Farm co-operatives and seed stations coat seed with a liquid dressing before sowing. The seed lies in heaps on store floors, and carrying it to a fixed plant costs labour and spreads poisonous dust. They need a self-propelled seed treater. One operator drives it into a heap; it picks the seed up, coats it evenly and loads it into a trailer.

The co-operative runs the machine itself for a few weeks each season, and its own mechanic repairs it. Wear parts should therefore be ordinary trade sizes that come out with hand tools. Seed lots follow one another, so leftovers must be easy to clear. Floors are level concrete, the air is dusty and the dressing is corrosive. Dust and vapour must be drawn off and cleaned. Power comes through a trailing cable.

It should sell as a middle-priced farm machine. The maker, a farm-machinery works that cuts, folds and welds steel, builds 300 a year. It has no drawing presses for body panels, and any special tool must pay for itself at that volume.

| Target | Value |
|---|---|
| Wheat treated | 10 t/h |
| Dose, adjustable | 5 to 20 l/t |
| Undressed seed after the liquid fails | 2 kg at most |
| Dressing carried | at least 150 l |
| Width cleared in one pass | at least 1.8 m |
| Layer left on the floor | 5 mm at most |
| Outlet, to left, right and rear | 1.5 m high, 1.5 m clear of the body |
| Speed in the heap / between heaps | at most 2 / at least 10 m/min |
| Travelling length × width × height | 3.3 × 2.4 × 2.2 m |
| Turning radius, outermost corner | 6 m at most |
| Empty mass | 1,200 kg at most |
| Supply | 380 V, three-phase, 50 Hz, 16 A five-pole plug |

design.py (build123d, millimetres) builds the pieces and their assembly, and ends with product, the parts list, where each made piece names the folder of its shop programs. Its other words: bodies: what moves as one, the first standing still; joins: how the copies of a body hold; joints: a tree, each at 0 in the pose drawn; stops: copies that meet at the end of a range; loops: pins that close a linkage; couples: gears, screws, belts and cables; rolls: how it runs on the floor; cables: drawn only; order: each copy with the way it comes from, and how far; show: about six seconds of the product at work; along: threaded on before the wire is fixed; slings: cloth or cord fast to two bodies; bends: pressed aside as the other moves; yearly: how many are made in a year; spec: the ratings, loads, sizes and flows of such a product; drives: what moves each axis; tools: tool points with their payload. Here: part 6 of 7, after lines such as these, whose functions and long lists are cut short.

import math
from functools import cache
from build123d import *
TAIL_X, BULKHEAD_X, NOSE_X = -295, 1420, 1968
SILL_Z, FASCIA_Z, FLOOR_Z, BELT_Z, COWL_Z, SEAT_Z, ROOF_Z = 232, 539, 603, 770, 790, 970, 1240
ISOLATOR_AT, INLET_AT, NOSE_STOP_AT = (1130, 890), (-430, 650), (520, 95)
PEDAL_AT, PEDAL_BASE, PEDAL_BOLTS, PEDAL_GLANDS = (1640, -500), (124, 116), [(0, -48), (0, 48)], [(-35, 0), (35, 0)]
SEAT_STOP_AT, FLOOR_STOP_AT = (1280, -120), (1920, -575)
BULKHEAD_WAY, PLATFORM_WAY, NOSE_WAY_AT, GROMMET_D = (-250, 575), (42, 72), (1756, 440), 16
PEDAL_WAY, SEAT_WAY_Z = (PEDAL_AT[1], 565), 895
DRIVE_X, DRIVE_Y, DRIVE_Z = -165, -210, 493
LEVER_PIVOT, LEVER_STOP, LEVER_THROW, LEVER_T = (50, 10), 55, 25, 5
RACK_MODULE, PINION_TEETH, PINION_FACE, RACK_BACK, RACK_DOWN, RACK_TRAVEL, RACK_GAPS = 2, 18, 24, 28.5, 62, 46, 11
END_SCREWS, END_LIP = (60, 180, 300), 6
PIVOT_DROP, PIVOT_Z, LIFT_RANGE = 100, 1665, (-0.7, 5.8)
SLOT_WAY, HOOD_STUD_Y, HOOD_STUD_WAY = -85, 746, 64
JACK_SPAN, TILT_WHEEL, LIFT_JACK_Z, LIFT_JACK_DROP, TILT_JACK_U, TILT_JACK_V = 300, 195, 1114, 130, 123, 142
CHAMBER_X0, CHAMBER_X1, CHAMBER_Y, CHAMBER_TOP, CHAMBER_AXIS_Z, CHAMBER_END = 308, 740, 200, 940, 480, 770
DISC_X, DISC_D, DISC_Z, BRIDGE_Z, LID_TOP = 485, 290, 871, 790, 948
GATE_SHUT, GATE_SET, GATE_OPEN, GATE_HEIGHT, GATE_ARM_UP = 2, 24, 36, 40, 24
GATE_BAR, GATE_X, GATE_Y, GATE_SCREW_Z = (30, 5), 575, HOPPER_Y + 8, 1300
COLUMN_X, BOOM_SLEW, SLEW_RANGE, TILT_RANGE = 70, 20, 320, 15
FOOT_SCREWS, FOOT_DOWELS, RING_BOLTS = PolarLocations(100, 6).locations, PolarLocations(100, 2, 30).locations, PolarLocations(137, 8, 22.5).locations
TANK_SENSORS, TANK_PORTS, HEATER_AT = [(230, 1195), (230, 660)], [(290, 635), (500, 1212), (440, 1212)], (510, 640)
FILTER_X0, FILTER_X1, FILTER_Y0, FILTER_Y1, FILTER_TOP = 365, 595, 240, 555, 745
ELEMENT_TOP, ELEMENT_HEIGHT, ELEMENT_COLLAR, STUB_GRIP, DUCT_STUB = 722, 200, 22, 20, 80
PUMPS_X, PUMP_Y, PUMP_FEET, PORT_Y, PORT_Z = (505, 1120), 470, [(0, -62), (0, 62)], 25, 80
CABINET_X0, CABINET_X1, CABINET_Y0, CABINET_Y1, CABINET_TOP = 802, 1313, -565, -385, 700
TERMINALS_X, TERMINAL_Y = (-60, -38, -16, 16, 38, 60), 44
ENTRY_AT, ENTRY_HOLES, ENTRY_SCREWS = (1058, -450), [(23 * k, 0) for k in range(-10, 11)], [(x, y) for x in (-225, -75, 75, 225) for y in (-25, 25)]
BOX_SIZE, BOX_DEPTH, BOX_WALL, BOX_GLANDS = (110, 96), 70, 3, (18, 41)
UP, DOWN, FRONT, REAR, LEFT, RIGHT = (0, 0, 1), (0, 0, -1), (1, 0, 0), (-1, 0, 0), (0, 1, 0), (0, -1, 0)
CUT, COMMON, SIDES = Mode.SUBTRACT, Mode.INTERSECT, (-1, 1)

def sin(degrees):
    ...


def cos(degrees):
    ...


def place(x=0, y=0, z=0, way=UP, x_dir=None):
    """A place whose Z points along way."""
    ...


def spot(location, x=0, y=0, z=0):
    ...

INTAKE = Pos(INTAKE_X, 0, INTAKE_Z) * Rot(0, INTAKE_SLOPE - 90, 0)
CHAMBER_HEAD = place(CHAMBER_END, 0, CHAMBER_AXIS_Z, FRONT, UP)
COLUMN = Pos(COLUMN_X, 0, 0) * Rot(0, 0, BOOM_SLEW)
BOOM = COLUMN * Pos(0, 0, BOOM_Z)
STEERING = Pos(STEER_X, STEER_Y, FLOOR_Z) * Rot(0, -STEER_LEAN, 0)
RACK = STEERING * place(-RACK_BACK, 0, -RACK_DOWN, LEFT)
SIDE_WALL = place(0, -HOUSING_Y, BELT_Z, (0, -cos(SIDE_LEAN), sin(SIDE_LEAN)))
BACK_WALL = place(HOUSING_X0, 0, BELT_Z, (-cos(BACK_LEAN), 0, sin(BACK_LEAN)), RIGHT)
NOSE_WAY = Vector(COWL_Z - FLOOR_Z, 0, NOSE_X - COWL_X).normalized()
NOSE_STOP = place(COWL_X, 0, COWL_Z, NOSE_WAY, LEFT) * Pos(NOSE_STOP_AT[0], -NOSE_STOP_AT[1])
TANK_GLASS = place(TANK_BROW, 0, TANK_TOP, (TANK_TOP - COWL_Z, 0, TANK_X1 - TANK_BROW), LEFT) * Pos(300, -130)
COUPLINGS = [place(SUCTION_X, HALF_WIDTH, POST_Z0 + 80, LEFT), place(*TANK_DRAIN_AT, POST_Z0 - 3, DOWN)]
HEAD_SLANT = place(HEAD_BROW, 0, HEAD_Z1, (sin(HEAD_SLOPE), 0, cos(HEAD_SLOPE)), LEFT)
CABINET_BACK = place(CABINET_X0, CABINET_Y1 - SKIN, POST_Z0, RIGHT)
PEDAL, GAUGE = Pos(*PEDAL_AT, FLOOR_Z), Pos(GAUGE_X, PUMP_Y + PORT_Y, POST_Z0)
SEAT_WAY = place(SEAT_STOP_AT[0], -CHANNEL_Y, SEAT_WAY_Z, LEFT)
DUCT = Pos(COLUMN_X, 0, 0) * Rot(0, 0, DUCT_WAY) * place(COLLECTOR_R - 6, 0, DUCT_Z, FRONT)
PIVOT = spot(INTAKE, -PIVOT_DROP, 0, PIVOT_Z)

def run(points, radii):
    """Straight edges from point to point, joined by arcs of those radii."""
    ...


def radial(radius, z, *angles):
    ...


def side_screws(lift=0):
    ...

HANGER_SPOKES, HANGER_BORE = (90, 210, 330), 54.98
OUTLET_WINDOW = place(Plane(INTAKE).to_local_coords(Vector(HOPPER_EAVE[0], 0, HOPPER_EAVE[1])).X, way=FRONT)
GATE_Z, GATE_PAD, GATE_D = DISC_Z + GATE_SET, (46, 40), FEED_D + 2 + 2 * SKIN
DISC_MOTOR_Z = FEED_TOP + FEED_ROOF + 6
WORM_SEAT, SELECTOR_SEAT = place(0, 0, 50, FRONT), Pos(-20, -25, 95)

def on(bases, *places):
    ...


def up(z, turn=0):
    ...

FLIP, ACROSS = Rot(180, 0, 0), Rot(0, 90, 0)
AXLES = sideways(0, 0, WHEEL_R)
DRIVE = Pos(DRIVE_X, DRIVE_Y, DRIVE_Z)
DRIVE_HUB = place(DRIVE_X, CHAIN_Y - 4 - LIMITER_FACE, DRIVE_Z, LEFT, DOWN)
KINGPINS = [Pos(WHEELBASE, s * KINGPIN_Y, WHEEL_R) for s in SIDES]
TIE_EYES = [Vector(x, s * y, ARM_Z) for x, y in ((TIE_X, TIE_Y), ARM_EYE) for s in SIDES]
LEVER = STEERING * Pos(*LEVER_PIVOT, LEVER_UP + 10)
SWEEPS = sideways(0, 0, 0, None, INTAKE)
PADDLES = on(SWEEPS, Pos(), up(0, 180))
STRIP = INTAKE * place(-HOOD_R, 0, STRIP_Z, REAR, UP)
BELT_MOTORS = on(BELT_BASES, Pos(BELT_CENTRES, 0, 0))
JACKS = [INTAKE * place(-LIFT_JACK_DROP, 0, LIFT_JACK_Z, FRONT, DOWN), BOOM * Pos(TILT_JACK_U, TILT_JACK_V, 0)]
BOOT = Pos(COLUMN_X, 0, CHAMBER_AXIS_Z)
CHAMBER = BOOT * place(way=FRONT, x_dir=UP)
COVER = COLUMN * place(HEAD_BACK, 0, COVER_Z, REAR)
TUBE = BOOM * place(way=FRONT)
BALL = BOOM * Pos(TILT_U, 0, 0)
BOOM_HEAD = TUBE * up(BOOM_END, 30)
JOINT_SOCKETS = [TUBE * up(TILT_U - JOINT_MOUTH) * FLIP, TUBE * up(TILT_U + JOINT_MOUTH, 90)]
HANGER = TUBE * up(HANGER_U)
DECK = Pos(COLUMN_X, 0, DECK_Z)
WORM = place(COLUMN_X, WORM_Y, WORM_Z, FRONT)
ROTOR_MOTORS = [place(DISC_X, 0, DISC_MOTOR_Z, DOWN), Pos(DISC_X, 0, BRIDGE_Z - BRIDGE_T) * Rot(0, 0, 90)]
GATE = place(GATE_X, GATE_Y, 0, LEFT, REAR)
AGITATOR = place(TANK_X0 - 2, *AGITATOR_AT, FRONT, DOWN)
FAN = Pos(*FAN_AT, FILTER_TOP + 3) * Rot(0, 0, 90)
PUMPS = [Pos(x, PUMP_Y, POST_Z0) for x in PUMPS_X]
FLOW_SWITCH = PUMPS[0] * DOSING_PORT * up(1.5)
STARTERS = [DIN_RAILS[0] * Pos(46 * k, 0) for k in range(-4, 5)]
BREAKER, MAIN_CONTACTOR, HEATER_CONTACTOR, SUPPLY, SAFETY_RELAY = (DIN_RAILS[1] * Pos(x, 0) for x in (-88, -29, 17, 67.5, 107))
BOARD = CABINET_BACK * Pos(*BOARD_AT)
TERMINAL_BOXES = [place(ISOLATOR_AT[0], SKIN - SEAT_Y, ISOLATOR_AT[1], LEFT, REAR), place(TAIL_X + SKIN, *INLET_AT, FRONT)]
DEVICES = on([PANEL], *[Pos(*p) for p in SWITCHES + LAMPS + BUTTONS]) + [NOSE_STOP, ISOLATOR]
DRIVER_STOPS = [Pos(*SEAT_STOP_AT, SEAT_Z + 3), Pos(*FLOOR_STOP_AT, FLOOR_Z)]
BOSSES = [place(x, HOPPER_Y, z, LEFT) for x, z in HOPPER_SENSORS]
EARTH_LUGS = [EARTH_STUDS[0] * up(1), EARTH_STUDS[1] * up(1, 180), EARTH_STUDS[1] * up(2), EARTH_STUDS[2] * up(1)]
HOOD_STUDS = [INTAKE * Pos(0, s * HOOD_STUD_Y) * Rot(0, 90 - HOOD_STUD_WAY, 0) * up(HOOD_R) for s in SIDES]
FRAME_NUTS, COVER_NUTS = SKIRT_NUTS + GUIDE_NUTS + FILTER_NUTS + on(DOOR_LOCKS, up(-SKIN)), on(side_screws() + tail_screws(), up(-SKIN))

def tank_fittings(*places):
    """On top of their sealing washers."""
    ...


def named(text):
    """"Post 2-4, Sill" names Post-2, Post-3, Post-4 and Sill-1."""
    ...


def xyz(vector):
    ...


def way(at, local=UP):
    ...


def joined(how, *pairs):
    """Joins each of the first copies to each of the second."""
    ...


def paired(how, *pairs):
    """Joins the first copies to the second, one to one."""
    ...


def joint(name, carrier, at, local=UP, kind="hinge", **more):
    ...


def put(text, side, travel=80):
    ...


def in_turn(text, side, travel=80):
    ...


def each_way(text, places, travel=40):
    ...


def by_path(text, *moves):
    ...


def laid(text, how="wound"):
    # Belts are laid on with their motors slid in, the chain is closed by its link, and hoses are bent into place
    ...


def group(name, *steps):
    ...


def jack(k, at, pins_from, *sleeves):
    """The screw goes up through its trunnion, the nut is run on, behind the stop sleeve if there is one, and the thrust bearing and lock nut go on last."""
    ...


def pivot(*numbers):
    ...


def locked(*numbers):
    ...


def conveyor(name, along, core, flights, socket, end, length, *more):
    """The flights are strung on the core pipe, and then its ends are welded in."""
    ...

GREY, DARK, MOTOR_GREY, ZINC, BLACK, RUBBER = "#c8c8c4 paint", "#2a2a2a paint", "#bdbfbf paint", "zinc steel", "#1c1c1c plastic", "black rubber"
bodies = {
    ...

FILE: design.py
    "lift screw": "Jack screw 1, Thrust washer 1, Thrust bearing 1, Jack lock nut 1, Handwheel 1, Hub pin 3",
    "lift trunnion": "Thrust trunnion 1, Trunnion pin 1-2",
    "seed gate": "Seed gate, Gate arm, Gate bar",
    "gate screw": "Thumb screw",
    "seed disc": "Disc rotor, Rotor hub 1, Seed disc, Set screw 4",
    "atomiser": "Atomiser rotor, Rotor hub 2, Atomiser cup, Set screw 5",
    "agitator": "Agitator shaft, Rotor hub 3, Agitator blade, Set screw 6",
    "fan": "Fan impeller",
    "chamber screw": "Elbow shaft 1, Chamber core, Drive socket 2, Stub shaft 2, Flight 19-24, Screw bearing ring 2, Ring screw 6, Large pulley 2, Pulley pin 2",
    "discharge rotor": "Discharge rotor, Small pulley 2, Set screw 3",
    "column screw": "Elbow shaft 2-3, Column core, Drive socket 6-7, End flight, Flight 42-52",
    "slewing crank": "Worm shaft, Worm, Worm spacer 1-2, Crank, Worm bearing ring 1-2, Ring screw 10-11, Hub pin 5-6",
    "column": "Slewing inner ring, Slew wheel, Column seal, Slew stop, Column screw 1-6, Column dowel 1-2, "
              "Column foot, Column tube, Turntable, Column collar, Hose stub, Cable peg, Jack bracket, Fork web 3, Nut cheek 3-4, Head floor, Head shell, Head front, "
              "Head back, Cover post, Lid bar, Head ear 1-2, Ear block 1-2, Head neck, Ball, Elbow gearbox 2, Head gearbox bolt 1-4, Head cover, Cover screw, Head lid, Head screw 1-2, Pivot bush 11-13, "
              "Pivot bolt 11-13, Air hose, Hose clip",
    "neck screw": "Elbow shaft 4, Neck core, Drive socket 3, Joint socket 1, Joint pin 1, Flight 53-54, Joint yoke 1",
    "joint cross": "Joint cross",
    "boom": "Ball socket, Boom tube, Boom arm right, Boom arm left, Lever box, Arm rib 1-4, Pipe saddle 1-2, Air pipe, Elbow wedge 1-2, Downpipe, Spout, Spout cheek, Boom cap, Panel screw 13-15, End plate 3, "
            "Screw bearing 3, Screw bearing bolt 5-6, Fork web 4, Thrust cheek 3-4, Screw hanger, Hanger bearing, End screw 7-9, Spout guard, Spout saddle 1-2, Hose clip 2",
    "boom screw": "Joint yoke 2, Joint pin 2, Boom core, Joint socket 2, Hanger bearing ring, Stub shaft 3, Flight 25-41, Screw bearing ring 3, Ring screw 7",
    "tilt nut": "Jack nut 2, Pivot bush 16-17, Pivot bolt 16-17",
    "tilt screw": "Jack screw 2, Thrust washer 2, Thrust bearing 2, Jack lock nut 2, Handwheel 2, Hub pin 4",
    "tilt trunnion": "Thrust trunnion 2, Trunnion pin 3-4",
}

joins = [
    # Frame and body
    *joined("weld", ("Rail 1-2", "Cross member 1-6, Axle beam"), ("Axle beam", "Kingpin plate 1-4"), ("Kingpin boss 1", "Kingpin plate 1-2"), ("Kingpin boss 2", "Kingpin plate 3-4"),
            ("Axle hanger 1-4", "Cross member 1-2"), ("Drive plate", "Rail 1, Cross member 1, Axle hanger 1"),
            ("Rail 1", "Axle hanger 2, Outrigger 1-3, Tray 1, Deck leg 1-2, Floor post 1, Bulkhead"), ("Rail 2", "Axle hanger 4, Outrigger 4-6, Tray 2, Deck leg 3-4, Floor post 2-3"),
            ("Sill 1", "Post 1-2, Door post 1, Tray 1, Rear wing right, Front wing right"), ("Sill 2", "Post 3-4, Door post 2, Tray 2, Rear wing left, Front wing left"),
            ("Belt rail 1", "Tail post 1, Post 1-2, Door post 1, Housing bracket 1-4, Rear wing right, Bulkhead"),
            ("Belt rail 2", "Tail post 2, Post 3-4, Door post 2, Housing bracket 5-6, Rear wing left, Front wing left"),
            ("Cross member 5", "Stand post 1-2, Jack strut, Motor stand 1-2"), ("Cross member 4", "Motor stand 1-2"), ("Motor stand 1", "Cover post 2-3"), ("Belt hood", "Belt shield"),
            ("Belt pan", "Pan back, Pan front"), ("Cross member 3", "Weld stud 10-11"), ("Cross member 4", "Weld stud 12-13"),
            ("Cross member 6", "Channel wall 1-2"), ("Fork web 1", "Jack strut, Nut cheek 1-2"),
            ("Channel wall 1", "Stand post 1, Edge rail, Bulkhead, Platform, Seat box"), ("Channel wall 2", "Stand post 2, Tank floor, Nose cover"),
            ("Platform", "Floor post 1, Front wing right, Bulkhead, Column pad"), ("Column pad", "Front wing right, Channel wall 1"),
            ("Tank floor", "Floor post 2-3, Post 4, Door post 2"),
            ("Front wing right", "Post 2"), ("Front wing left", "Post 4, Nose cover"), ("Seat box", "Bulkhead, Seat plate, Isolator plate"),
            ("Housing", "Housing front, Roof tab 1-2, Collector rim"), ("Collector floor", "Collector rim, Collector well"), ("Collector rim", "Duct stub")),
    *paired("weld", ("Outrigger 1-6", "Tail post 1, Post 1-2, Tail post 2, Post 3-4"), ("Stand post 1-2", "Stand plate 1-2"), ("Tail post 1-2", "Rear wing right, Rear wing left"),
            ("Skirt bracket 1-2", "Skirt right, Skirt left")),
    *joined("weld", ("Steering tube", "Bush seat 1-2"), ("Lug post 1-2", "Rack, Rack lug"), ("Cable anchor 1", "Lever bracket"), ("Cable anchor 2", "Deck leg 1")),
    *paired("glue", ("Mat, Rim seal, Well seal, Column seal, Hopper collar", "Platform, Collector rim, Collector well, Slew wheel, Hopper front")),
    *joined("crimp", ("Rail 1", "Frame rivet nut 1-2, Frame rivet nut 5-6"), ("Rail 2", "Frame rivet nut 3-4, Frame rivet nut 7-10"), ("Tail post 1", "Cover rivet nut 7-8"), ("Tail post 2", "Cover rivet nut 9-10")),
    *paired("crimp", ("Door post 1-2", "Frame rivet nut 11-12"), ("Housing bracket 1-6, Roof tab 2, Roof tab 1", "Cover rivet nut 1-6, Cover rivet nut 11-12")),
    # Axles, steering and drives
    *paired("weld", ("Hub flange 1-4", "Rear hub 1-2, Front hub 1-2"),
            ("Steering tube", "Steering foot"), ("Steering collar, Steering collar", "Steering tube, Steering foot"), ("Steering tube", "Lever bracket"), ("Rotor hub 1-3", "Seed disc, Atomiser cup, Agitator blade")),
    *joined("press", ("Kingpin boss 1", "Kingpin bush 1-2"), ("Kingpin boss 2", "Kingpin bush 3-4"), ("Range lever", "Lever grip"),
            ("Half shaft 1", "Axle pin 1-2"), ("Half shaft 2", "Axle pin 3-4"), ("Steering shaft", "Hub pin 1-2"),
            ("Front hub 1", "Wheel bearing 1-2, Hub seal 1, Grease cap 1"), ("Front hub 2", "Wheel bearing 3-4, Hub seal 2, Grease cap 2"),
            ("Worm shaft", "Hub pin 5-6"), ("Slew wheel", "Column dowel 1-2"), ("Screw hanger", "Hanger bearing"), ("Thrust trunnion 1", "Trunnion pin 1-2"), ("Thrust trunnion 2", "Trunnion pin 3-4")),
    # A tyre is levered over its rim and held by its air
    *paired("press", ("Wheel 1-4", "Tyre 1-4"), ("Bush seat 1-2", "Steering bush 1-2"), ("Kingpin 1-2, Kingpin 1-2", "Arm pin 1-4"), ("Jack screw 1-2", "Hub pin 3-4"), ("Stub shaft 1-2", "Pulley pin 1-2"),
            ("Axle pin 1-4", "Side gear 1, Rear hub 1, Side gear 2, Rear hub 2"), ("Arm pin 1-4", "Steering arm 1-2, Stub axle 1-2"), ("Pulley pin 1-2", "Large pulley 1-2"),
            ("Hub pin 1-6", "Pinion, Steering wheel, Handwheel 1-2, Worm, Crank"), ("Joint pin 1-2, Joint pin 1-2", "Joint socket 1-2, Joint yoke 1-2")),
    # Intake and screws
    *joined("weld", ("Intake tube", "Neck ring, Outlet half 1-2, Saddle 1-3, Motor cheek 1-2"), ("Flare half 1-2", "Neck ring, Throat wall"), ("Flare half 1", "Flare half 2"),
            ("Throat wall", "Throat floor, Canopy, Foot gusset"), ("Foot gusset", "Neck ring"), ("Throat cheek 1-2", "Throat wall, Throat floor, Canopy"), ("Outlet half 1", "Outlet half 2"),
            ("Saddle 2-3", "Intake ear 1-2"), ("Fork web 2", "Saddle 1, Thrust cheek 1-2"), ("Guard stay", "Motor cheek 1-2, Cover post 4-5"), ("Guard band", "Guard cover"),
            ("Hood half 1", "Throat cheek 1, Hood end 1, Weld stud 14"), ("Hood half 2", "Throat cheek 2, Hood end 2, Weld stud 15"),
            ("Intake core", "Drive socket 1, Stub shaft 1, Flight 1-18"), ("Chamber core", "Drive socket 2, Stub shaft 2, Flight 19-24"), ("Boom core", "Joint socket 2, Stub shaft 3, Flight 25-41"),
            ("Gathering core 1", "Drive socket 4, Stub shaft 4, Left hand sweep 1-5, Paddle 1-2"), ("Gathering core 2", "Drive socket 5, Stub shaft 5, Right hand sweep 1-5, Paddle 3-4"),
            ("Drive socket 4", "Paddle 1-2"), ("Drive socket 5", "Paddle 3-4"),
            ("Column core", "Drive socket 6-7, Flight 42-52"), ("Drive socket 6", "End flight"), ("Neck core", "Drive socket 3, Joint socket 1, Flight 53-54")),
    # Chamber, hopper, boot, column and boom
    *joined("weld", ("Chamber end 1", "Cross member 2, Chamber trough, Link tube"), ("Chamber end 2", "Cross member 3, Chamber trough, Bearing spout"),
            ("Chamber trough", "Tunnel half 1-2, Atomiser bridge, Weld stud 16-19"), ("Atomiser bridge", "Tunnel half 1-2, Bridge gable 1-2"), ("Tunnel half 1", "Tunnel half 2"), ("Gate arm", "Seed gate, Gate bar"),
            ("Hopper side, Hopper side left", "Hopper back, Hopper front, Feed back, Feed roof"), ("Wing floor", "Hopper base, Hopper front, Feed back"),
            ("Hopper back", "Hopper front, Feed roof"), ("Hopper base", "Feed tube, Feed back"),
            ("Feed back", "Feed roof, Hopper front"), ("Hopper side left", "Hopper base, Gate pad, Sensor boss 1-3"),
            ("Boot trough", "Boot frame, Boot front, Boot top, Weld stud 8-9"), ("Boot front", "Link tube"), ("Lower column", "Boot top, Slew deck"), ("Slew deck", "Deck leg 1-4, Keeper block"),
            ("Column tube", "Column foot, Turntable, Column collar, Cable peg, Jack bracket, Head floor"), ("Turntable", "Hose stub, Column collar"), ("Fork web 3", "Jack bracket, Nut cheek 3-4"),
            ("Head shell", "Head floor, Head front, Head back, Lid bar, Ear block 1-2"), ("Ear block 1", "Head ear 1"), ("Ear block 2", "Head ear 2"),
            ("Head front", "Head floor, Head ear 1-2, Head neck"), ("Head neck", "Ball"), ("Head back, Head shell", "Cover post"),
            ("Boom tube", "Ball socket, Arm rib 1-4, Pipe saddle 1-2, Downpipe, Spout, Spout cheek"), ("Spout", "Spout cheek"),
            ("Boom tube, Spout, Spout cheek", "Spout saddle 1-2"), ("Spout guard", "Spout, Spout cheek, Spout saddle 2"), ("Boom arm right", "Arm rib 1-2"),
            ("Boom arm left", "Arm rib 3-4, Thrust cheek 3, Lever box"), ("Fork web 4", "Thrust cheek 3-4"), ("Lever box", "Thrust cheek 4"),
            ("Air pipe", "Pipe saddle 1-2, Elbow wedge 1"), ("Elbow wedge 2", "Elbow wedge 1, Downpipe")),
    # Tank, filter and cabinet
    *joined("weld", ("Tank side 1-2", "Tank back, Tank bottom, Tank roof"), ("Tank back", "Tank bottom, Tank roof, Weld stud 1-4"), ("Tank roof", "Tank bottom, Manhole ring, Vent boss 1-2, Rest pad"),
            ("Tank bottom", "Vent boss 3"), ("Manhole lid", "Filler neck"),
            ("Rest post", "Rest foot, Rest cradle"), ("Rest cheek 1-2", "Rest post, Rest cradle"), ("Filter case, Filter side", "Filter end 1-2"), ("Filter side", "Filter case, Weld stud 20-23"),
            ("Filter lid", "Duct stub 2-3"), ("Cabinet", "Cabinet end 1-2, Weld stud 6"), ("Cabinet frame", "Cabinet, Cabinet end 1-2"), ("Cabinet lid", "Weld stud 7"), ("Deck leg 1", "Weld stud 5")),
    # Hoses and the filters' rubber collars are pushed on by hand, and then clipped
    *joined("press", ("Cabinet", "Standoff 1-6"), ("Cabinet frame", "Lid stop 1-8"), ("Duct stub 2", "Dust cartridge"), ("Duct stub 3", "Carbon cassette"), ("Duct hose", "Duct stub 1-2"),
            ("Air hose", "Hose stub, Air pipe"), ("Filler neck", "Filler cap")),
    *joined("clamp", ("Air hose", "Hose clip 1-2"), ("Duct hose", "Duct clip 1-2"), ("Dust cartridge", "Duct clip 3"), ("Carbon cassette", "Duct clip 4")),
    *joined("snap", ("Starter rail", "Motor starter 1-2, Small starter 1-6, Travel starter"), ("Supply rail", "Leakage breaker, Contactor 1-2, Power supply, Safety relay")),
]

STEERING_TURN = round(math.degrees(RACK_TRAVEL / (RACK_MODULE * PINION_TEETH / 2)), 2)
joints = [
    joint("differential", "frame", AXLES[1]),
    joint("travel output", "frame", DRIVE_HUB),
    joint("travel rotor", "frame", DRIVE * WORM_SEAT),
    joint("range lever", "frame", LEVER, DOWN, range=[0, LEVER_THROW], holds_by=named("Friction washer, Range lever")),
    joint("range selector", "frame", DRIVE * SELECTOR_SEAT),
    joint("steering wheel", "frame", STEERING, range=[-STEERING_TURN, STEERING_TURN]),
    joint("rack", "frame", RACK, kind="slide"),
    *[one for k, side in enumerate(("right", "left")) for one in (
        joint(f"{side} rear wheel", "frame", AXLES[1]),
        joint(f"{side} knuckle", "frame", KINGPINS[k]),
        joint(f"{side} front wheel", f"{side} knuckle", KINGPINS[k], LEFT),
        joint(f"{side} tie rod", "rack", Pos(TIE_EYES[k])))],
    joint("intake", "frame", Pos(PIVOT), RIGHT, range=list(LIFT_RANGE), holds_by=named("Jack screw 1, Jack nut 1")),
    joint("intake screw", "intake", INTAKE, DOWN),
    joint("intake rotor", "intake", BELT_MOTORS[0], DOWN),
    joint("gathering screws", "intake", INTAKE, LEFT),
    # Half a turn frees the gate; the screw can be taken right out
    joint("gate screw", "frame", GATE * Pos(0, GATE_SCREW_Z), kind="screw", pitch=1.25, range=[0, 360]),
    joint("seed gate", "frame", Pos(DISC_X, 0, GATE_Z), kind="slide", range=[GATE_SHUT - GATE_SET, GATE_OPEN - GATE_SET], after={"gate screw": 180}, holds_by=named("Thumb screw, Gate bar")),
    joint("seed disc", "frame", ROTOR_MOTORS[0]),
    joint("atomiser", "frame", ROTOR_MOTORS[1]),
    joint("agitator", "frame", AGITATOR),
    joint("fan", "frame", FAN),
    joint("chamber screw", "frame", CHAMBER),
    joint("discharge rotor", "frame", BELT_MOTORS[1], DOWN),
    joint("column screw", "frame", BOOT, DOWN),
    joint("slewing crank", "frame", WORM),
    joint("column", "frame", DECK, range=[0, SLEW_RANGE], after={"boom": 5}),
    joint("neck screw", "column", TUBE, DOWN),
    joint("joint cross", "neck screw", BALL, LEFT),
    joint("boom", "column", BALL, RIGHT, range=[-TILT_RANGE, TILT_RANGE], after={"column": 90}, holds_by=named("Jack screw 2, Jack nut 2")),
    joint("boom screw", "boom", TUBE, DOWN),
    *[one for at, name, carrier in zip(JACKS, ("lift", "tilt"), ("frame", "column")) for one in (
        joint(f"{name} nut", carrier, at * up(-JACK_SPAN), LEFT),
        joint(f"{name} trunnion", f"{name} nut", at, kind="slide"),
        joint(f"{name} screw", f"{name} trunnion", at))],
]

order = sum([
    # Frame
    put("Cross member 1-6, Axle beam", UP), put("Rail 1-2", UP), put("Kingpin plate 1, Kingpin plate 3, Axle hanger 1-4", DOWN), put("Kingpin plate 2, Kingpin plate 4, Drive plate", UP),
    put("Kingpin boss 1-2", UP, 200), put("Outrigger 1-6, Deck leg 1-4, Floor post 1-3, Stand post 1-2, Jack strut, Motor stand 1-2", UP), put("Tail post 1-2, Post 1-4, Stand plate 1-2", UP, 200),
    put("Fork web 1", INTAKE * FLIP), put("Nut cheek 1-2", INTAKE * FLIP),
    put("Cover post 2-3", RIGHT), put("Weld stud 5", REAR), put("Cable anchor 2", LEFT), put("Sill 1-2", DOWN), put("Tray 1-2", UP, 500), put("Door post 1-2", UP), put("Belt rail 1-2", UP), put("Housing bracket 1-6", UP),
    each_way("Frame rivet nut 1-12", FRAME_NUTS), each_way("Cover rivet nut 1-10", COVER_NUTS[:10]),
    group("trough", put("Chamber trough", UP), in_turn("Tunnel half 1-2, Atomiser bridge", RIGHT, 420), put("Bridge gable 1-2", UP, 160), put("Weld stud 16-19", RIGHT)),
    put("Chamber end 1-2", UP), put("@trough", UP, 560), put("Bearing spout, Link tube", UP, 500), put("Weld stud 10-13", DOWN),
    in_turn("Boot front, Boot trough, Boot frame", REAR), in_turn("Boot top, Lower column, Slew deck, Keeper block", UP),
    put("Weld stud 8-9", DOWN), in_turn("Drain gasket, Drain door", DOWN), put("Stud nut 8-9", DOWN),
    put("Channel wall 1-2", UP, 650), put("Bulkhead, Tank floor", UP, 300), put("Platform", UP, 200), put("Column pad", DOWN, 40), put("Nose cover, Seat box, Edge rail", UP, 260),
    put("Seat plate", UP), put("Isolator plate", RIGHT),
    put("Rear wing right, Front wing right", RIGHT), put("Rear wing left, Front wing left", LEFT),
    by_path("Mat", (0, 0, 3), (0, -500, 0)), put("Floor grommet 1", UP), put("Floor grommet 2", DOWN), put("Grommet 1-2", FRONT), put("Grommet 3", LEFT, 30),
    put("Travel pedal, Stop button 3-4", UP), put("Foot bolt 7-8", UP), put("Tray nut 9-10, Panel nut 21-22", DOWN, 60),
    put("Stop button 2", NOSE_STOP), by_path("Panel nut 16", NOSE_WAY * -55, (-300, 0, 0)), put("Seat cushion", UP), put("Cushion bolt 1-2", DOWN, 40),
    # Rear axle
    group("differential", put("Differential, Side gear 1-2", UP), put("Axle sprocket", RIGHT), put("Drive bolt 5-8", RIGHT, 40)), put("@differential", DOWN, 130),
    put("Axle bearing 1, Axle bearing ring 1", RIGHT, 60), put("Axle bearing 2, Axle bearing ring 2", RIGHT), put("Axle bearing bolt 1-4", RIGHT, 40), put("Half shaft 1", RIGHT, 560),
    put("Axle bearing 3, Axle bearing ring 3", LEFT, 60), put("Axle bearing 4, Axle bearing ring 4", LEFT), put("Axle bearing bolt 5-8", LEFT, 40), put("Half shaft 2", LEFT, 560), locked(1, 2, 3, 4),
    put("Rear hub 1", RIGHT, 160), put("Hub flange 1", RIGHT), put("Rear hub 2", LEFT, 160), put("Hub flange 2", LEFT), put("Axle pin 1-4", REAR),
    # Front axle and steering
    put("Kingpin bush 1, Kingpin bush 3", DOWN, 40), put("Kingpin bush 2, Kingpin bush 4", UP, 40),
    group("right knuckle", put("Stub axle 1", UP), put("Kingpin 1", UP), put("Arm pin 3", FRONT), put("Thrust collar 1", UP, 260)), put("@right knuckle", DOWN, 230),
    group("left knuckle", put("Stub axle 2", UP), put("Kingpin 2", UP), put("Arm pin 4", FRONT), put("Thrust collar 2", UP, 260)), put("@left knuckle", DOWN, 230),
    by_path("Steering arm 1", (0, 0, 23), (0, -300, 0)), by_path("Steering arm 2", (0, 0, 23), (0, 300, 0)), put("Arm pin 1", RIGHT, 55), put("Arm pin 2", LEFT, 55),
    group("right hub", put("Front hub 1", UP), put("Hub flange 3", RIGHT), put("Wheel bearing 1, Wheel bearing cone 1", LEFT), put("Hub seal 1", LEFT)), put("@right hub", RIGHT, 140),
    group("left hub", put("Front hub 2", UP), put("Hub flange 4", LEFT), put("Wheel bearing 3, Wheel bearing cone 3", RIGHT), put("Hub seal 2", RIGHT)), put("@left hub", LEFT, 140),
    put("Wheel bearing 2, Wheel bearing cone 2", RIGHT), in_turn("Hub washer 1, Hub nut 1, Grease cap 1", RIGHT),
    put("Wheel bearing 4, Wheel bearing cone 4", LEFT), in_turn("Hub washer 2, Hub nut 2, Grease cap 2", LEFT),
    group("rack", put("Rack", UP), put("Lug post 1", RIGHT, 450), put("Lug post 2", LEFT, 400), put("Rack lug", DOWN), put("Rack guide right", RIGHT, 200), put("Rack guide left", LEFT, 200),
          put("Rack stop 1-2", RACK * place(way=LEFT), 40)),
    by_path("@rack", (142, 0, 0), (0, 0, -60), (200, 0, 0)), by_path("Steering bolt 4-7", (0, 0, 27), (300, 0, 0)), put("Shim 1-2", UP),
    *[by_path(f"Shim {k + 2}", (0, 0, 3), (0, 300 * s, 0)) + by_path(f"Tie rod {k}", (-15, 0, 3), (0, 650 * s, 0)) + by_path(f"Pivot bush {k + 2}", (0, 0, 8), (0, 300 * s, 0))
      + by_path(f"Pivot bolt {k + 2}", (0, 0, 26), (0, 90 * s, 0), (0, 0, -300)) for k, s in enumerate(SIDES, 1)], pivot(1, 2),
    group("right skirt", put("Skirt right", UP), put("Skirt bracket 1", REAR)), put("@right skirt", FRONT, 200),
    group("left skirt", put("Skirt left", UP), put("Skirt bracket 2", REAR)), put("@left skirt", FRONT, 200),
    by_path("Skirt bolt 1-2", (0, 0, 21), (0, 70, 0), (0, 0, -250)), by_path("Skirt bolt 3-4", (0, 0, 21), (0, -70, 0), (0, 0, -250)),
    *[step for k, side in enumerate((RIGHT, LEFT, RIGHT, LEFT), 1) for step in (
        group(f"wheel {k}", put(f"Wheel {k}", UP), put(f"Tyre {k}", side, 140)), [{"put": [f"@wheel {k}"], "from": side, "travel": 200}], put(f"Wheel bolt {4 * k - 3}-{4 * k}", side))],
    # Atomiser, chamber screw, boot and travel drive
    by_path("Atomiser motor, Atomiser rotor", (0, 0, -31.5), (0, -330, 0), (0, 0, 400)), put("Face screw 5-8", UP),
    conveyor("chamber screw", CHAMBER, "Chamber core", "Flight 19-24", "Drive socket 2", "Stub shaft 2", 600), put("@chamber screw", REAR, 1200),
    group("boot gearbox", put("Elbow gearbox 1, Elbow shaft 1-2", UP), put("Boot cover", REAR), put("Boot gearbox bolt 1-4", REAR)), put("@boot gearbox", REAR, 500), put("Boot bolt 1-4", REAR),
    put("End plate 2", FRONT, 100), each_way("End screw 4-6", on([CHAMBER_HEAD], *radial(1, 0, *END_SCREWS))), put("Screw bearing 2, Screw bearing ring 2", FRONT, 100),
    put("Screw bearing bolt 3-4", FRONT), locked(6), by_path("Large pulley 2", (42, 0, 0), (0, 0, 600)), put("Pulley pin 2", UP),
    group("discharge motor", put("Discharge motor, Discharge rotor", UP), put("Motor base 2", DOWN), put("Motor nut 5-6", RIGHT), put("Motor nut 7-8", LEFT),
          put("Motor bolt 5-8", DOWN), put("Small pulley 2", REAR), put("Set screw 3", DOWN)),
    put("@discharge motor", UP, 300), put("Base bolt 5, Base bolt 7", RIGHT, 40), put("Base bolt 6, Base bolt 8", LEFT, 40), laid("Belt 2"),
    group("belt pan", put("Belt pan", UP), put("Pan back", REAR), put("Pan front", FRONT)), put("@belt pan", DOWN, 460), put("Stud nut 10-13", DOWN),
    group("belt hood", put("Belt hood", UP), put("Belt shield", REAR)), put("@belt hood", UP, 400), put("Cover screw 2-3", RIGHT, 40),
    group("travel drive", put("Travel gearmotor, Travel rotor, Travel output, Range selector", UP), in_turn("Limiter hub, Drive sprocket, Limiter nut", LEFT), put("Set screw 1", UP)),
    put("@travel drive", REAR, 420),
    *[by_path(f"{name} 1-2", (0, 0, rise), (-200, 0, 0)) + by_path(f"{name} 3", (0, 0, rise), (0, -50, 0), (-400, 0, 0)) + by_path(f"{name} 4", (0, 0, rise), (0, 70, 0), (-400, 0, 0))
      for name, rise in (("Drive washer", 21), ("Drive bolt", 20.5))], laid("Chain"),
    # Chamber and hopper
    group("hopper", put("Hopper base", UP), in_turn("Feed tube, Hopper front, Wing floor", UP), in_turn("Hopper back, Feed roof", REAR), put("Hopper side", RIGHT), put("Feed back", REAR),
          in_turn("Hopper side left, Gate pad", LEFT), put("Sensor boss 1-3", LEFT), put("Hopper collar", INTAKE * OUTLET_WINDOW)),
    group("seed gate", put("Seed gate", UP), in_turn("Gate arm, Gate bar", UP)),
    group("disc motor", put("Disc motor plate", UP), put("Disc motor, Disc rotor", UP, 170), put("Face screw 1-4", DOWN)),
    group("chamber lid", put("Chamber lid", UP), put("@seed gate", DOWN, 460), put("@hopper", UP, 120), put("Base bolt 11-14", UP, 40), put("Level sensor 1-2, Level sensor 5", LEFT),
          put("@disc motor", UP, 200), put("Feed bolt 1-4", UP, 40)),
    put("@chamber lid", UP, 200), put("Lid bolt 1-6", DOWN, 60),
    # Tank, pumps and filter
    group("tank", put("Tank back", UP), put("Tank bottom", DOWN), put("Tank roof", UP), put("Tank side 1", RIGHT), put("Tank side 2", LEFT), put("Manhole ring, Rest pad", UP),
          put("Vent boss 1", UP), put("Vent boss 2", TANK_GLASS), put("Vent boss 3", DOWN),
          put("Weld stud 1-4, Sealing washer 1-5, Heater washer", REAR), put("Level sensor 3-4, Suction strainer, Hose tail 1-2, Heater, Agitator gasket", REAR, 340),
          in_turn("Sealing washer 6, Breather", UP), in_turn("Sealing washer 7, Sight glass", TANK_GLASS),
          put("Agitator gearmotor, Agitator shaft", REAR, 170), put("Stud nut 1-4", REAR, 240),
          put("Rotor hub 3", FRONT, 40), put("Agitator blade", FRONT, 40), put("Set screw 6", UP), in_turn("Manhole gasket, Manhole lid, Filler neck, Filler cap", UP), put("Manhole bolt 1-6", UP)),
    put("@tank", UP, 300), by_path("Tank bolt 1-2", (75, 0, 0), (0, 450, 0)), in_turn("Sealing washer 8, Drain cock", DOWN, 30),
    each_way("Hose coupling 1-2", COUPLINGS), each_way("Panel nut 18-19", on(COUPLINGS, FLIP)),
    group("rest", put("Rest foot", UP), in_turn("Rest post, Rest cradle", UP), each_way("Rest cheek 1-2", [TUBE * FLIP, TUBE])), put("@rest", UP), put("Rest bolt 1-2", UP),
    group("dosing pump", put("Dosing pump", UP), in_turn("Sealing washer 9, Flow switch", FRONT)), put("@dosing pump", LEFT, 260), put("Filling pump", LEFT, 260),
    by_path("Pump bolt 1-4", (0, 0, 21), (-145, 0, 0), (0, 300, 0)), put("Calibration column", LEFT, 260), by_path("Pump bolt 5-6", (0, 0, 21), (120, 0, 0), (0, 300, 0)), put("Tray nut 1-6", DOWN),
    group("filter case", in_turn("Filter case, Filter side", UP), put("Filter end 1", REAR), put("Filter end 2", FRONT), put("Weld stud 20-23", LEFT)),
    by_path("@filter case", (0, 0, 2), (0, -8, 0), (0, 0, 500)), put("Base bolt 9-10", UP, 450),
    group("filter lid", put("Filter lid", UP), put("Duct stub 2-3", UP), put("Fan, Fan impeller", UP), put("Lid bolt 7-10", DOWN)), put("@filter lid", UP, 420), put("Sheet screw 1-4", UP),
    # Cabinet
    group("cabinet frame", put("Cabinet frame", UP), put("Lid stop 1-8", LEFT)),

    group("cabinet", put("Cabinet", UP), put("Cabinet end 1", REAR), put("Cabinet end 2", FRONT), put("Standoff 1-6", LEFT), put("@cabinet frame", RIGHT),
          in_turn("Weld stud 6, Ring terminal 2-3, Stud nut 6", RIGHT, 200), put("Starter rail, Supply rail, Relay board", RIGHT, 200), put("Sheet screw 5-8, Board screw 1-6", RIGHT, 200),
          put("Motor starter 1-2, Small starter 1-6, Travel starter, Leakage breaker, Contactor 1-2, Power supply, Safety relay", RIGHT, 200),
          in_turn("Entry gasket, Cable entry", UP), put("Sheet screw 19-26", UP)),
    put("@cabinet", RIGHT, 260), put("Foot bolt 5-6", UP, 50), put("Tray nut 7-8", DOWN), put("Cabinet gasket", RIGHT),
    group("cabinet lid", put("Cabinet lid", UP), in_turn("Weld stud 7, Ring terminal 4, Stud nut 7", LEFT)), put("@cabinet lid", RIGHT), put("Panel screw 16-23", RIGHT),
    put("Isolator", RIGHT), in_turn("Isolator box, Panel nut 17, Box lid 1", LEFT), put("Sheet screw 11-14", LEFT), in_turn("Ring terminal 1, Stud nut 5", REAR),
    # Slewing gear and housing
    conveyor("column screw", BOOT, "Column core", "Flight 42-52", "Drive socket 6", "Drive socket 7", 1200, put("End flight", DOWN)), put("@column screw", UP, 650),
    put("Slewing ring, Slewing inner ring", UP, 650),
    *[by_path(f"Slewing ring bolt {k}", (0, 0, -40), (0, math.copysign(42, p.position.Y), 0), (-600, 0, 0)) for k, p in enumerate(RING_BOLTS, 1)],
    group("slew wheel", put("Slew wheel", UP), put("Column seal, Column dowel 1-2, Slew stop", UP)), put("@slew wheel", UP, 600), put("Stop keeper", UP), put("Keeper bolt 1-2", UP),
    group("worm", put("Worm shaft", UP), put("Worm", FRONT, 250), put("Hub pin 5", LEFT), put("Worm spacer 1", REAR, 280), put("Worm spacer 2", FRONT, 160),
          put("Worm bearing 1, Worm bearing ring 1", REAR, 200), put("Worm bearing 2, Worm bearing ring 2", FRONT), locked(10, 11)),
    put("@worm", RIGHT, 100), put("Screw bearing bolt 11-14", UP),
    group("housing", put("Housing", UP), put("Housing front", FRONT), put("Roof tab 1-2", REAR), put("Cover rivet nut 11-12", BACK_WALL),
          put("Collector rim", UP, 120), put("Collector floor", DOWN), put("Collector well", UP, 120), in_turn("Duct stub, Duct clip 1", DUCT, 100)),
    put("@housing", UP, 1000), put("Rim seal, Well seal", UP), put("Duct clip 2", UP, 30), laid("Duct hose", "threaded"), put("Roof hood", UP), put("Sheet screw 9-10", UP), put("Thumb screw", LEFT),
    # Column and boom
    group("column", put("Column tube", UP), in_turn("Column collar, Turntable", DOWN, 190), put("Column foot", DOWN), put("Hose stub", UP), put("Cable peg", way(COLUMN, REAR)),
          in_turn("Jack bracket, Fork web 3", TUBE), put("Nut cheek 3-4", TUBE),
          in_turn("Head floor, Head shell", UP), in_turn("Head back, Cover post", COVER), in_turn("Head front, Head neck, Ball", TUBE),
          in_turn("Ear block 1, Head ear 1", way(BOOM, RIGHT)), in_turn("Ear block 2, Head ear 2", way(BOOM, LEFT)), put("Lid bar", UP)),
    put("@column", UP, 600), by_path("Column screw 2-5", (0, 0, -80), (-600, 0, 0)),
    by_path("Column screw 1", (0, 0, -80), (0, 100, 0), (-600, 0, 0)), by_path("Column screw 6", (0, 0, -80), (0, -100, 0), (-600, 0, 0)),
    put("Elbow gearbox 2, Elbow shaft 3-4", UP, 60), put("Head gearbox bolt 1-4", way(COLUMN, REAR)),
    in_turn("Head cover, Cover screw", way(COLUMN, REAR)),
    conveyor("neck screw", TUBE, "Neck core", "Flight 53-54", "Drive socket 3", "Joint socket 1", 220),
    conveyor("boom screw", TUBE, "Boom core", "Flight 25-41", "Joint socket 2", "Stub shaft 3", 1900),
    group("hanger", put("Screw hanger", UP), put("Hanger bearing, Hanger bearing ring", TUBE)),
    # Both screws are pinned to the joint on the bench; a hand in the open head guides the neck screw onto its hexagon.
    group("screw line", put("@boom screw", UP), put("@hanger", TUBE * FLIP), put("Joint yoke 1-2, Joint cross", TUBE * FLIP), put("@neck screw", TUBE * FLIP),
          each_way("Joint pin 1-2", on(JOINT_SOCKETS, place(way=LEFT)))),
    group("boom", put("Boom tube", UP), put("Ball socket", TUBE * FLIP), put("Arm rib 1-2", way(BOOM, RIGHT)), put("Arm rib 3-4", way(BOOM, LEFT)), put("Boom arm right", way(BOOM, RIGHT)),
          in_turn("Boom arm left, Lever box, Thrust cheek 3, Fork web 4, Thrust cheek 4", way(BOOM, LEFT)), put("Pipe saddle 1-2, Downpipe", UP), in_turn("Elbow wedge 2, Elbow wedge 1, Air pipe", UP),
          put("Spout saddle 1-2", DOWN), put("Spout guard", TUBE), by_path("Spout", Vector(way(BOOM, RIGHT)) * 6, Vector(way(BOOM, REAR)) * 20 + Vector(DOWN) * 200), put("Spout cheek", way(BOOM, LEFT)),
          put("@screw line", TUBE * FLIP, 2200), each_way("End screw 7-9", on([HANGER], *radial(1, 0, *HANGER_SPOKES)), 20), put("End plate 3", TUBE),
          put("Screw bearing 3, Screw bearing ring 3", TUBE), put("Screw bearing bolt 5-6", TUBE), locked(7), put("Boom cap", TUBE, 100),
          each_way("Panel screw 13-15", on([BOOM_HEAD], *radial(1, 0, *END_SCREWS))), jack(2, JACKS[1], REAR)),
    put("@boom", TUBE, 340), pivot(11, 12, 13, 16, 17), put("Head lid", UP), put("Head screw 1-2", COLUMN * HEAD_SLANT), put("Hose clip 1", UP, 30), put("Hose clip 2", TUBE * FLIP, 30), laid("Air hose", "threaded"),
    # Intake
    group("intake", put("Intake tube", UP), in_turn("Neck ring", INTAKE * FLIP), put("Flare half 1", RIGHT, 200), put("Flare half 2", LEFT, 200), put("Throat wall", INTAKE * FLIP),
          put("Foot gusset, Throat floor, Saddle 1-3, Outlet half 1", way(INTAKE, REAR), 230), put("Outlet half 2", way(INTAKE, REAR), 230), in_turn("Fork web 2, Thrust cheek 1-2", way(INTAKE, REAR)),
          put("Canopy, Motor cheek 1-2", way(INTAKE, FRONT), 200), put("Guard stay", INTAKE), put("Cover post 4-5", INTAKE),
          in_turn("Throat cheek 1, Hood half 1, Hood end 1, Intake ear 1", RIGHT), in_turn("Throat cheek 2, Hood half 2, Hood end 2, Intake ear 2", LEFT),
          put("Weld stud 14-15", HOOD_STUDS[0]), put("Stud nut 14-15", HOOD_STUDS[0]),
          put("Floor strip 1-2", STRIP), put("Clamp bar 1-2", STRIP), put("Strip screw 1-10", STRIP * FLIP),
          put("Foot gearbox, Foot input, Foot output", INTAKE * FLIP, 220), put("Foot bolt 1-4", INTAKE * FLIP, 40),
          *[step for k, side, hand in ((1, RIGHT, "Left"), (2, LEFT, "Right")) for step in (
              conveyor(f"gathering screw {k}", SWEEPS[k - 1], f"Gathering core {k}", f"{hand} hand sweep 1-5", f"Drive socket {k + 3}", f"Stub shaft {k + 3}", 850,
                       *[put(f"Paddle {n}", way(PADDLES[n - 1], FRONT)) for n in (2 * k - 1, 2 * k)]),
              [{"put": [f"@gathering screw {k}"], "path": [xyz(Vector(side) * 42), xyz(Vector(way(INTAKE, (cos(SLOT_WAY), 0, sin(SLOT_WAY)))) * 250)]}],
              put(f"Screw bearing {k + 3}, Screw bearing ring {k + 3}", side), put(f"Screw bearing bolt {2 * k + 5}-{2 * k + 6}", side))],
          conveyor("intake screw", INTAKE, "Intake core", "Flight 1-18", "Drive socket 1", "Stub shaft 1", 1900), put("@intake screw", INTAKE, 2100), put("End plate 1", INTAKE, 100),
          each_way("End screw 1-3", on([INTAKE], *radial(1, 0, *END_SCREWS))), put("Screw bearing 1, Screw bearing ring 1", INTAKE, 100), put("Screw bearing bolt 1-2", INTAKE), locked(5, 8, 9),
          group("intake motor", put("Intake motor, Intake rotor", UP), put("Motor base 1", way(INTAKE, REAR)), put("Motor nut 1-2", RIGHT), put("Motor nut 3-4", LEFT), put("Motor bolt 1-4", way(INTAKE, REAR))),
          put("@intake motor", way(INTAKE, FRONT), 200), put("Base bolt 1, Base bolt 3", RIGHT), put("Base bolt 2, Base bolt 4", LEFT), put("Guard back", INTAKE), put("Cover screw 4-5", INTAKE),
          put("Small pulley 1", INTAKE), put("Set screw 2", way(INTAKE, REAR)), put("Large pulley 1", INTAKE), put("Pulley pin 1", way(INTAKE, REAR)), laid("Belt 1"),
          group("guard", put("Guard band", UP), put("Guard cover", INTAKE)), put("@guard", INTAKE, 100), put("Guard screw 1-2", RIGHT), put("Guard screw 3-4", LEFT), jack(1, JACKS[0], FRONT, "Worm spacer 3")),
    put("@intake", way(INTAKE, FRONT), 400), pivot(7, 8, 9, 10, 14, 15),
    # Driver's place and covers
    group("steering column", put("Steering tube", UP), in_turn("Lever bracket, Cable anchor 1", STEERING, 450), in_turn("Steering collar, Steering foot", STEERING * FLIP),
          in_turn("Bush seat 1, Steering bush 1", STEERING * FLIP),
          in_turn("Bush seat 2, Steering bush 2", STEERING),
          put("Steering shaft", STEERING, 800), put("Pinion", STEERING * FLIP), put("Hub pin 1", way(STEERING, FRONT)), put("Steering wheel", STEERING), put("Hub pin 2", way(STEERING, FRONT)),
          in_turn("Friction washer, Range lever, Disc spring", STEERING, 40), put("Pivot bush 5-6", STEERING, 40), put("Pivot bolt 5-6", STEERING, 40), put("Lever grip", LEFT, 100)),
    put("@steering column", STEERING, 120), put("Steering bolt 1-3", UP, 40),
    group("control panel", put("Control panel", UP), put("Cam switch 1-6, Stop button 1, Reset button, Pilot lamp 1-4, Twin button 1-3", SIDE_WALL), put("Panel nut 1-15", SIDE_WALL * FLIP)),
    put("@control panel", SIDE_WALL), put("Side cover", SIDE_WALL), put("Panel screw 1-4", SIDE_WALL), put("Panel screw 5-6", side_screws()[-1]),
    group("tail panel", put("Tail panel", UP), put("Mains inlet", REAR), put("Inlet screw 1-2", REAR), put("Inlet box", FRONT), put("Inlet nut 1-2", FRONT),
          put("Box lid 2", FRONT), put("Sheet screw 15-18", FRONT)),
    put("@tail panel", REAR, 150), put("Panel screw 7-10", REAR), put("Panel screw 11-12", BACK_WALL), put("Crank", REAR), put("Hub pin 6", LEFT),
    # Disc, cup, lance and filters go in last, through the doors, as they do in service.
    group("seed disc", put("Rotor hub 1", UP), put("Seed disc", DOWN), put("Set screw 4", REAR)), by_path("@seed disc", (0, 0, -28), (0, -355, 0), (30, 0, -200), (0, -450, 0)),
    group("atomiser cup", put("Rotor hub 2", UP), put("Atomiser cup", UP), put("Set screw 5", RIGHT)), by_path("@atomiser cup", (0, 0, 25), (50, 0, 0), (0, -355, 0), (0, 0, -200), (0, -450, 0)),
    by_path("Hatch gasket", (0, -60, 0), (45, 0, -230), (0, -450, 0)),
    group("hatch", put("Hatch", UP), put("Lance", LEFT), put("Panel nut 20", RIGHT)), by_path("@hatch", (0, -185, 0), (45, 0, -230), (0, -450, 0)),
    by_path("Wing nut 1-4", (0, -60, 0), (45, 0, -230), (0, -450, 0)),
    *[group(name, put(element, UP), put(f"Duct clip {k}", UP)) + by_path(f"@{name}", (0, 0, -STUB_GRIP - 2), (0, 450, 0))
      for name, element, k in (("cassette", "Carbon cassette", 4), ("cartridge", "Dust cartridge", 3))],
    in_turn("Filter gasket, Filter door", LEFT), put("Wing nut 5-8", LEFT),
    put("Door 1", RIGHT), put("Cover screw 6", RIGHT), put("Door 2", LEFT), put("Cover screw 7", LEFT),
], [])


def route(body, radius, *corners):
    """Points and headings along straight runs with round corners."""
    edges = run([Vector(c) for c in corners], [radius] * len(corners))
    return [[body, xyz(e @ t), xyz(e % t)] for e, t in [(e, 0) for e in edges] + [(edges[-1], 1)]]


def cable(d, *corners, finish=RUBBER):
    return {"d": d, "finish": finish, "through": route("frame", 3 * d, *corners)}


def outlet(k, source, *corners):
    """From a device in the cabinet through way k of the entry plate; those that run back over the plate lie one above the other."""
    x, y = ENTRY_AT[0] + ENTRY_HOLES[k][0], ENTRY_AT[1]
    z = CABINET_TOP + 62 + 9 * (REARWARD.index(k) if k in REARWARD else 0)
    start = spot(*source)
    inside = [(x, y, start.Z)] if start.Z > 600 else [start, (start.X, start.Y, 486), (x, y - 85, 520), (x, y - 85, CABINET_TOP - 62), (x, y, CABINET_TOP - 20)]
    return [*inside, (x, y, z), *[(x if c[0] is None else c[0], y if c[1] is None else c[1], z if len(c) < 3 else c[2]) for c in map(tuple, corners)]]


def starter(k):
    return STARTERS[k], 0, 45, 60


def terminal(k):
    return BOARD, TERMINALS_X[k], TERMINAL_Y + 2, 15


def gland(box, k, height):
    """A point on the line of a terminal box's gland."""
    return spot(TERMINAL_BOXES[box], 0, height, BOX_GLANDS[k])


REARWARD, CROSSING_X = [1, 2, 3, 4, 6, 8, 11, 12, 13, 14, 15, 16, 17, 19, 20], CHAMBER_X1 + 30
CROSSING = (CROSSING_X, None)
PANEL_LOOM = [DEVICES[k] for k in (6, 0, 1, 2, 3, 4, 5, 12, 13, 14, 11, 10, 9, 8, 7)]
MOTOR_CABLE, SENSOR_CABLE, HOSE, EARTH = 9, 6, "#d8d8c8 plastic", "#9ab81e plastic"

# Electrics
# 380 V, 3 phases, 50 Hz, 13 A at work: inlet > isolator > leakage breaker, 16 A > main contactor > nine starters, in 5 x 2.5 cable.
#   Earth runs in every mains cable, and to studs of its own on frame, cabinet and cabinet lid.
#   The starters, along their rail, each with a 4 x 1.5 cable and its overload release set to the motor's current: dosing pump 0.5 A, filling pump 0.8 A, agitator 0.5 A,
#   fan 0.7 A, discharge 5.0 A, travel 1.2 A, atomiser 1.0 A, disc 0.8 A, intake 3.6 A. Discharge and intake have the range 1.5 to 6 A, the other seven 0.35 to 1.4 A.
#   The heater, 2.7 A, has the second contactor, and works while the tank is made up.
#   The brakes of travel and disc, 0.1 A each, are released from their motors' terminals, and springs close them whenever the motor is off; the disc stops in 0.4 s.
#   Inlet and isolator have their terminals in IP65 boxes.
# 24 V, 2.5 A, from the power supply behind the breaker: safety relay, relay board, lamps, five level sensors and the flow switch (3 x 0.75 each, to the board's inputs).
# Stop: the buttons on panel, nose, seat and platform lie in series in both channels of the safety relay. It drops the main contactor and RUN, the rail that feeds every coil,
#   and stays off, also after a power cut, until the reset button is pressed and let go with every cam switch at off (their off contacts lie in the reset loop).
# Sequence: RUN passes the make contacts of the discharge, atomiser and fan starters and the trip contact of the disc's, and comes to the board as READY.
#   READY passes the make contact of the intake's starter, and comes to the board as LOADING.
# The board gives five permits. Each goes through the 25-core cable to its own pole of a panel switch, and from there to one coil:
#   DOSE (READY, liquid and seed present): dosing pump. Seed counts as present from the middle sensor until the low one clears.
#   TREAT (DOSE, and the flow switch closed): seed disc. The seed stands when the disc stands, so none leaves uncoated.
#   INTAKE (READY, liquid present, hopper not full): intake. The hopper counts as full from the top sensor until the middle one clears, which keeps it under 400 starts an hour.
#   CREEP (LOADING, and seed below the middle sensor): travel forward. FILL (tank not full): filling pump.
#   The lamps show RUN, READY, DRY (tank empty) and NO_FLOW (DOSE without flow).
#   The cam switches of dosing and disc choose hand (from READY), off or automatic (from the permit), and those of intake and filling likewise, with hand from RUN.
#   That of travel chooses creep (from CREEP), off or manoeuvre, in which the driver's pedal drives forward or back from RUN while it is held (8 x 0.25, with the platform's stop).
#   The sixth lets the heater run with the agitator. The twin buttons start and stop discharge, atomiser with fan, and agitator.
# No axis has an encoder.
cables = [
    cable(12, gland(1, 0, -24), gland(1, 0, -115), (-110, INLET_AT[0], INLET_AT[1] - 115), (0, -545, 735), gland(0, 0, -155), gland(0, 0, -10)),
    cable(12, *outlet(0, (BREAKER, -20, 45, 40), (None, gland(0, 1, 0).Y), gland(0, 1, -125), gland(0, 1, -10))),
    # Motors and heater; those of travel, atomiser and disc keep clear of the way from the right door to the hatch.
    cable(MOTOR_CABLE, *outlet(3, starter(0), CROSSING, (CROSSING_X, 215), (625, 215, 640), (625, 385, 540), (625, 385, 440), (560, PUMP_Y, 440), spot(PUMPS[0], -20, 0, 148))),
    cable(MOTOR_CABLE, *outlet(4, starter(1), CROSSING, (CROSSING_X, 250), (680, 250, 690), (680, 250, 530), (800, 400, 530), (900, PUMP_Y, 440), spot(PUMPS[1], -90, 0, 148))),
    cable(MOTOR_CABLE, *outlet(6, starter(2), CROSSING, (CROSSING_X, 290), (690, 290, 740), (690, 290, 695), (690, 346, 695))),
    cable(MOTOR_CABLE, *outlet(8, starter(3), CROSSING, (CROSSING_X, 290), (640, spot(FAN, 66).Y, FILTER_TOP + 150), spot(FAN, 66, -34, 147))),
    cable(MOTOR_CABLE, *outlet(10, starter(4), (None, -380), (955, -380, 817), (955, -45, 817))),
    cable(MOTOR_CABLE, *outlet(12, starter(5), (715, None), (715, -400, 540), (150, -400, 540), (-15, -290, 690), (-15, DRIVE_Y, 690), spot(DRIVE, 150, 0, 148))),
    cable(SENSOR_CABLE, *[spot(DRIVE, *p) for p in ((150, -38, 124), (150, -65, 124), (90, -65, 50), (-90, -65, 50), (-90, -42, 50))]),
    cable(MOTOR_CABLE, *outlet(14, starter(6), (695, None), (695, -350, 600), (695, -240, 600), (DISC_X, -240, 600), (DISC_X, -150, 600), (DISC_X, -150, BRIDGE_Z - 72), spot(ROTOR_MOTORS[1], -98, 0, -66))),
    cable(MOTOR_CABLE, *outlet(16, starter(7), (720, None), (720, -210, 985), (400, -210, 985), (400, -90, DISC_MOTOR_Z + 62), spot(ROTOR_MOTORS[0], -85, 38, -62))),
    {"d": MOTOR_CABLE, "finish": RUBBER, "through": route("frame", 30, *outlet(18, starter(8), (None, -330), (1100, -330, 860), (930, -330, 860), (930, -165, 1000), (930, -165, 1260)))
     + route("intake", 60, *[spot(INTAKE, *p) for p in ((-30, -135, 1890), (60, -135, 1990), (335, -135, 2030), (335, -45, 2030))])},
    cable(MOTOR_CABLE, *outlet(1, (HEATER_CONTACTOR, 0, 45, 40), CROSSING, (CROSSING_X, 110), (CROSSING_X, 200, 700), (735, 260, 700), (735, 350, HEATER_AT[1]),
                               (735, *HEATER_AT), spot(*tank_fittings(HEATER_AT), z=50))),
    # Sensors: liquid, tank full, flow, and the hopper's low, middle and full
    cable(SENSOR_CABLE, *outlet(11, terminal(0), CROSSING, (CROSSING_X, TANK_SENSORS[1][0]), (715, TANK_SENSORS[1][0]), (715, *TANK_SENSORS[1]), spot(*tank_fittings(TANK_SENSORS[1]), z=55))),
    cable(SENSOR_CABLE, *outlet(13, terminal(1), CROSSING, (CROSSING_X, TANK_SENSORS[0][0]), (730, TANK_SENSORS[0][0], 1000), (730, *TANK_SENSORS[0]), spot(*tank_fittings(TANK_SENSORS[0]), z=55))),
    cable(SENSOR_CABLE, *outlet(15, terminal(2), CROSSING, (CROSSING_X, 215), (650, 240, 850), (650, 270, 600), (650, 390, 500), spot(FLOW_SWITCH, 0, 55, 30), spot(FLOW_SWITCH, 0, 26, 30))),
    *[cable(SENSOR_CABLE, *outlet(k, terminal(channel), CROSSING, (CROSSING_X, 205 - 12 * n), (CROSSING_X - 10, 205 - 12 * n, 975), spot(boss, z=115 - 12 * n), spot(boss, z=61)))
      for n, (k, channel, boss) in enumerate(zip((17, 19, 20), (3, 4, 5), (BOSSES[1], BOSSES[2], BOSSES[0])))],
    # Panel, stop buttons and pedal
    cable(MOTOR_CABLE, *outlet(5, (SAFETY_RELAY, -6, 45, 70), (915, -480, 785), spot(DEVICES[13], z=-85), spot(DEVICES[13], z=-50))),
    cable(SENSOR_CABLE, *outlet(2, (SAFETY_RELAY, -6, 45, 45), CROSSING, (CROSSING_X, 160), (795, 160, 700), (795, 160, 515), (895, 295, 515),
                                *[(x, NOSE_WAY_AT[1], z) for x, z in ((960, 515), (1450, 515), (1530, 575))], (*NOSE_WAY_AT, 575), (*NOSE_WAY_AT, 640), spot(NOSE_STOP, z=-85), spot(NOSE_STOP, z=-50))),
    cable(SENSOR_CABLE, *outlet(7, (SAFETY_RELAY, 6, 45, 70), (None, -410), (None, -410, SEAT_WAY_Z), spot(SEAT_WAY, z=-255), (*SEAT_STOP_AT, SEAT_WAY_Z), spot(DRIVER_STOPS[0], z=-50))),
    cable(SENSOR_CABLE, *outlet(9, (SAFETY_RELAY, 6, 45, 45), (None, -400), (1070, -400, 730), (1385, -400, 730), (1385, *PEDAL_WAY), spot(PEDAL, *PEDAL_GLANDS[0], PEDAL_WAY[1] - FLOOR_Z),
                                spot(PEDAL, *PEDAL_GLANDS[0], -16))),
    cable(SENSOR_CABLE, spot(PEDAL, *PEDAL_GLANDS[1], -16), spot(PEDAL, *PEDAL_GLANDS[1], -38), (1780, FLOOR_STOP_AT[1], PEDAL_WAY[1]), spot(DRIVER_STOPS[1], z=-75), spot(DRIVER_STOPS[1], z=-50)),
    # Looms behind the panel and in the cabinet
    *[cable(4, spot(a, 4, 0, -50), spot(a, 4, 0, -66), spot(b, -4, 0, -66), spot(b, -4, 0, -50)) for a, b in zip(PANEL_LOOM, PANEL_LOOM[1:])],
    *[cable(4, spot(a, 8, -45, 40), spot(a, 8, -62, 40), spot(b, -8, -62, 40), spot(b, -8, -45, 40)) for a, b in zip(STARTERS, STARTERS[1:])],
    *[cable(4, spot(a, 8, -45, 30), spot(a, 8, -62, 30), spot(b, -8, -62, 30), spot(b, -8, -45, 30)) for a, b in zip((BREAKER, MAIN_CONTACTOR, HEATER_CONTACTOR), (MAIN_CONTACTOR, HEATER_CONTACTOR, SUPPLY))],
    *[cable(4, spot(a, 0, -45, z), spot(a, 0, -62, z), spot(SAFETY_RELAY, 0, -62, z), spot(SAFETY_RELAY, 0, -45, z)) for a, z in ((SUPPLY, 45), (MAIN_CONTACTOR, 60))],
    cable(6, spot(MAIN_CONTACTOR, -12, 45, 20), spot(MAIN_CONTACTOR, -12, 85, 20), spot(STARTERS[0], -8, -85, 20), spot(STARTERS[0], -8, -45, 20)),
    cable(4, spot(SUPPLY, 14, -45, 30), spot(SUPPLY, 14, -80, 30), spot(BOARD, TERMINALS_X[0], -80, 15), spot(BOARD, TERMINALS_X[0], -46, 15)),
    cable(6, spot(BOARD, TERMINALS_X[4], -46, 15), spot(BOARD, TERMINALS_X[4], -95, 15), spot(SAFETY_RELAY, 0, -95, 15), spot(SAFETY_RELAY, 0, -45, 15)),
    cable(6, spot(SAFETY_RELAY, 0, 45, 15), spot(SAFETY_RELAY, 0, 100, 15), spot(STARTERS[8], 8, -80, 15), spot(STARTERS[8], 8, -45, 15)),
    # READY and LOADING, from the starters' contacts to the board
    cable(4, spot(STARTERS[8], 22.5, -30, 15), spot(BOARD, 92, 150, 15), spot(BOARD, 92, -75, 15), spot(BOARD, TERMINALS_X[4] - 18, -75, 28), spot(BOARD, TERMINALS_X[4] - 18, -46, 15)),
    # Earth: inlet to frame, supply cable to cabinet, cabinet to its lid
    cable(4, (TAIL_X + 30, *INLET_AT), gland(1, 1, 0), gland(1, 1, -88), (-195, -400, INLET_AT[1] - 88), spot(EARTH_LUGS[0], 60, 0, 45), spot(EARTH_LUGS[0], 60, 0, 2.5), spot(EARTH_LUGS[0], 22, 0, 2.5), finish=EARTH),
    cable(4, spot(BREAKER, -36, -30, 20), spot(CABINET_BACK, 18, 90, 20), spot(EARTH_LUGS[1], 44, 0, 2.5), spot(EARTH_LUGS[1], 22, 0, 2.5), finish=EARTH),
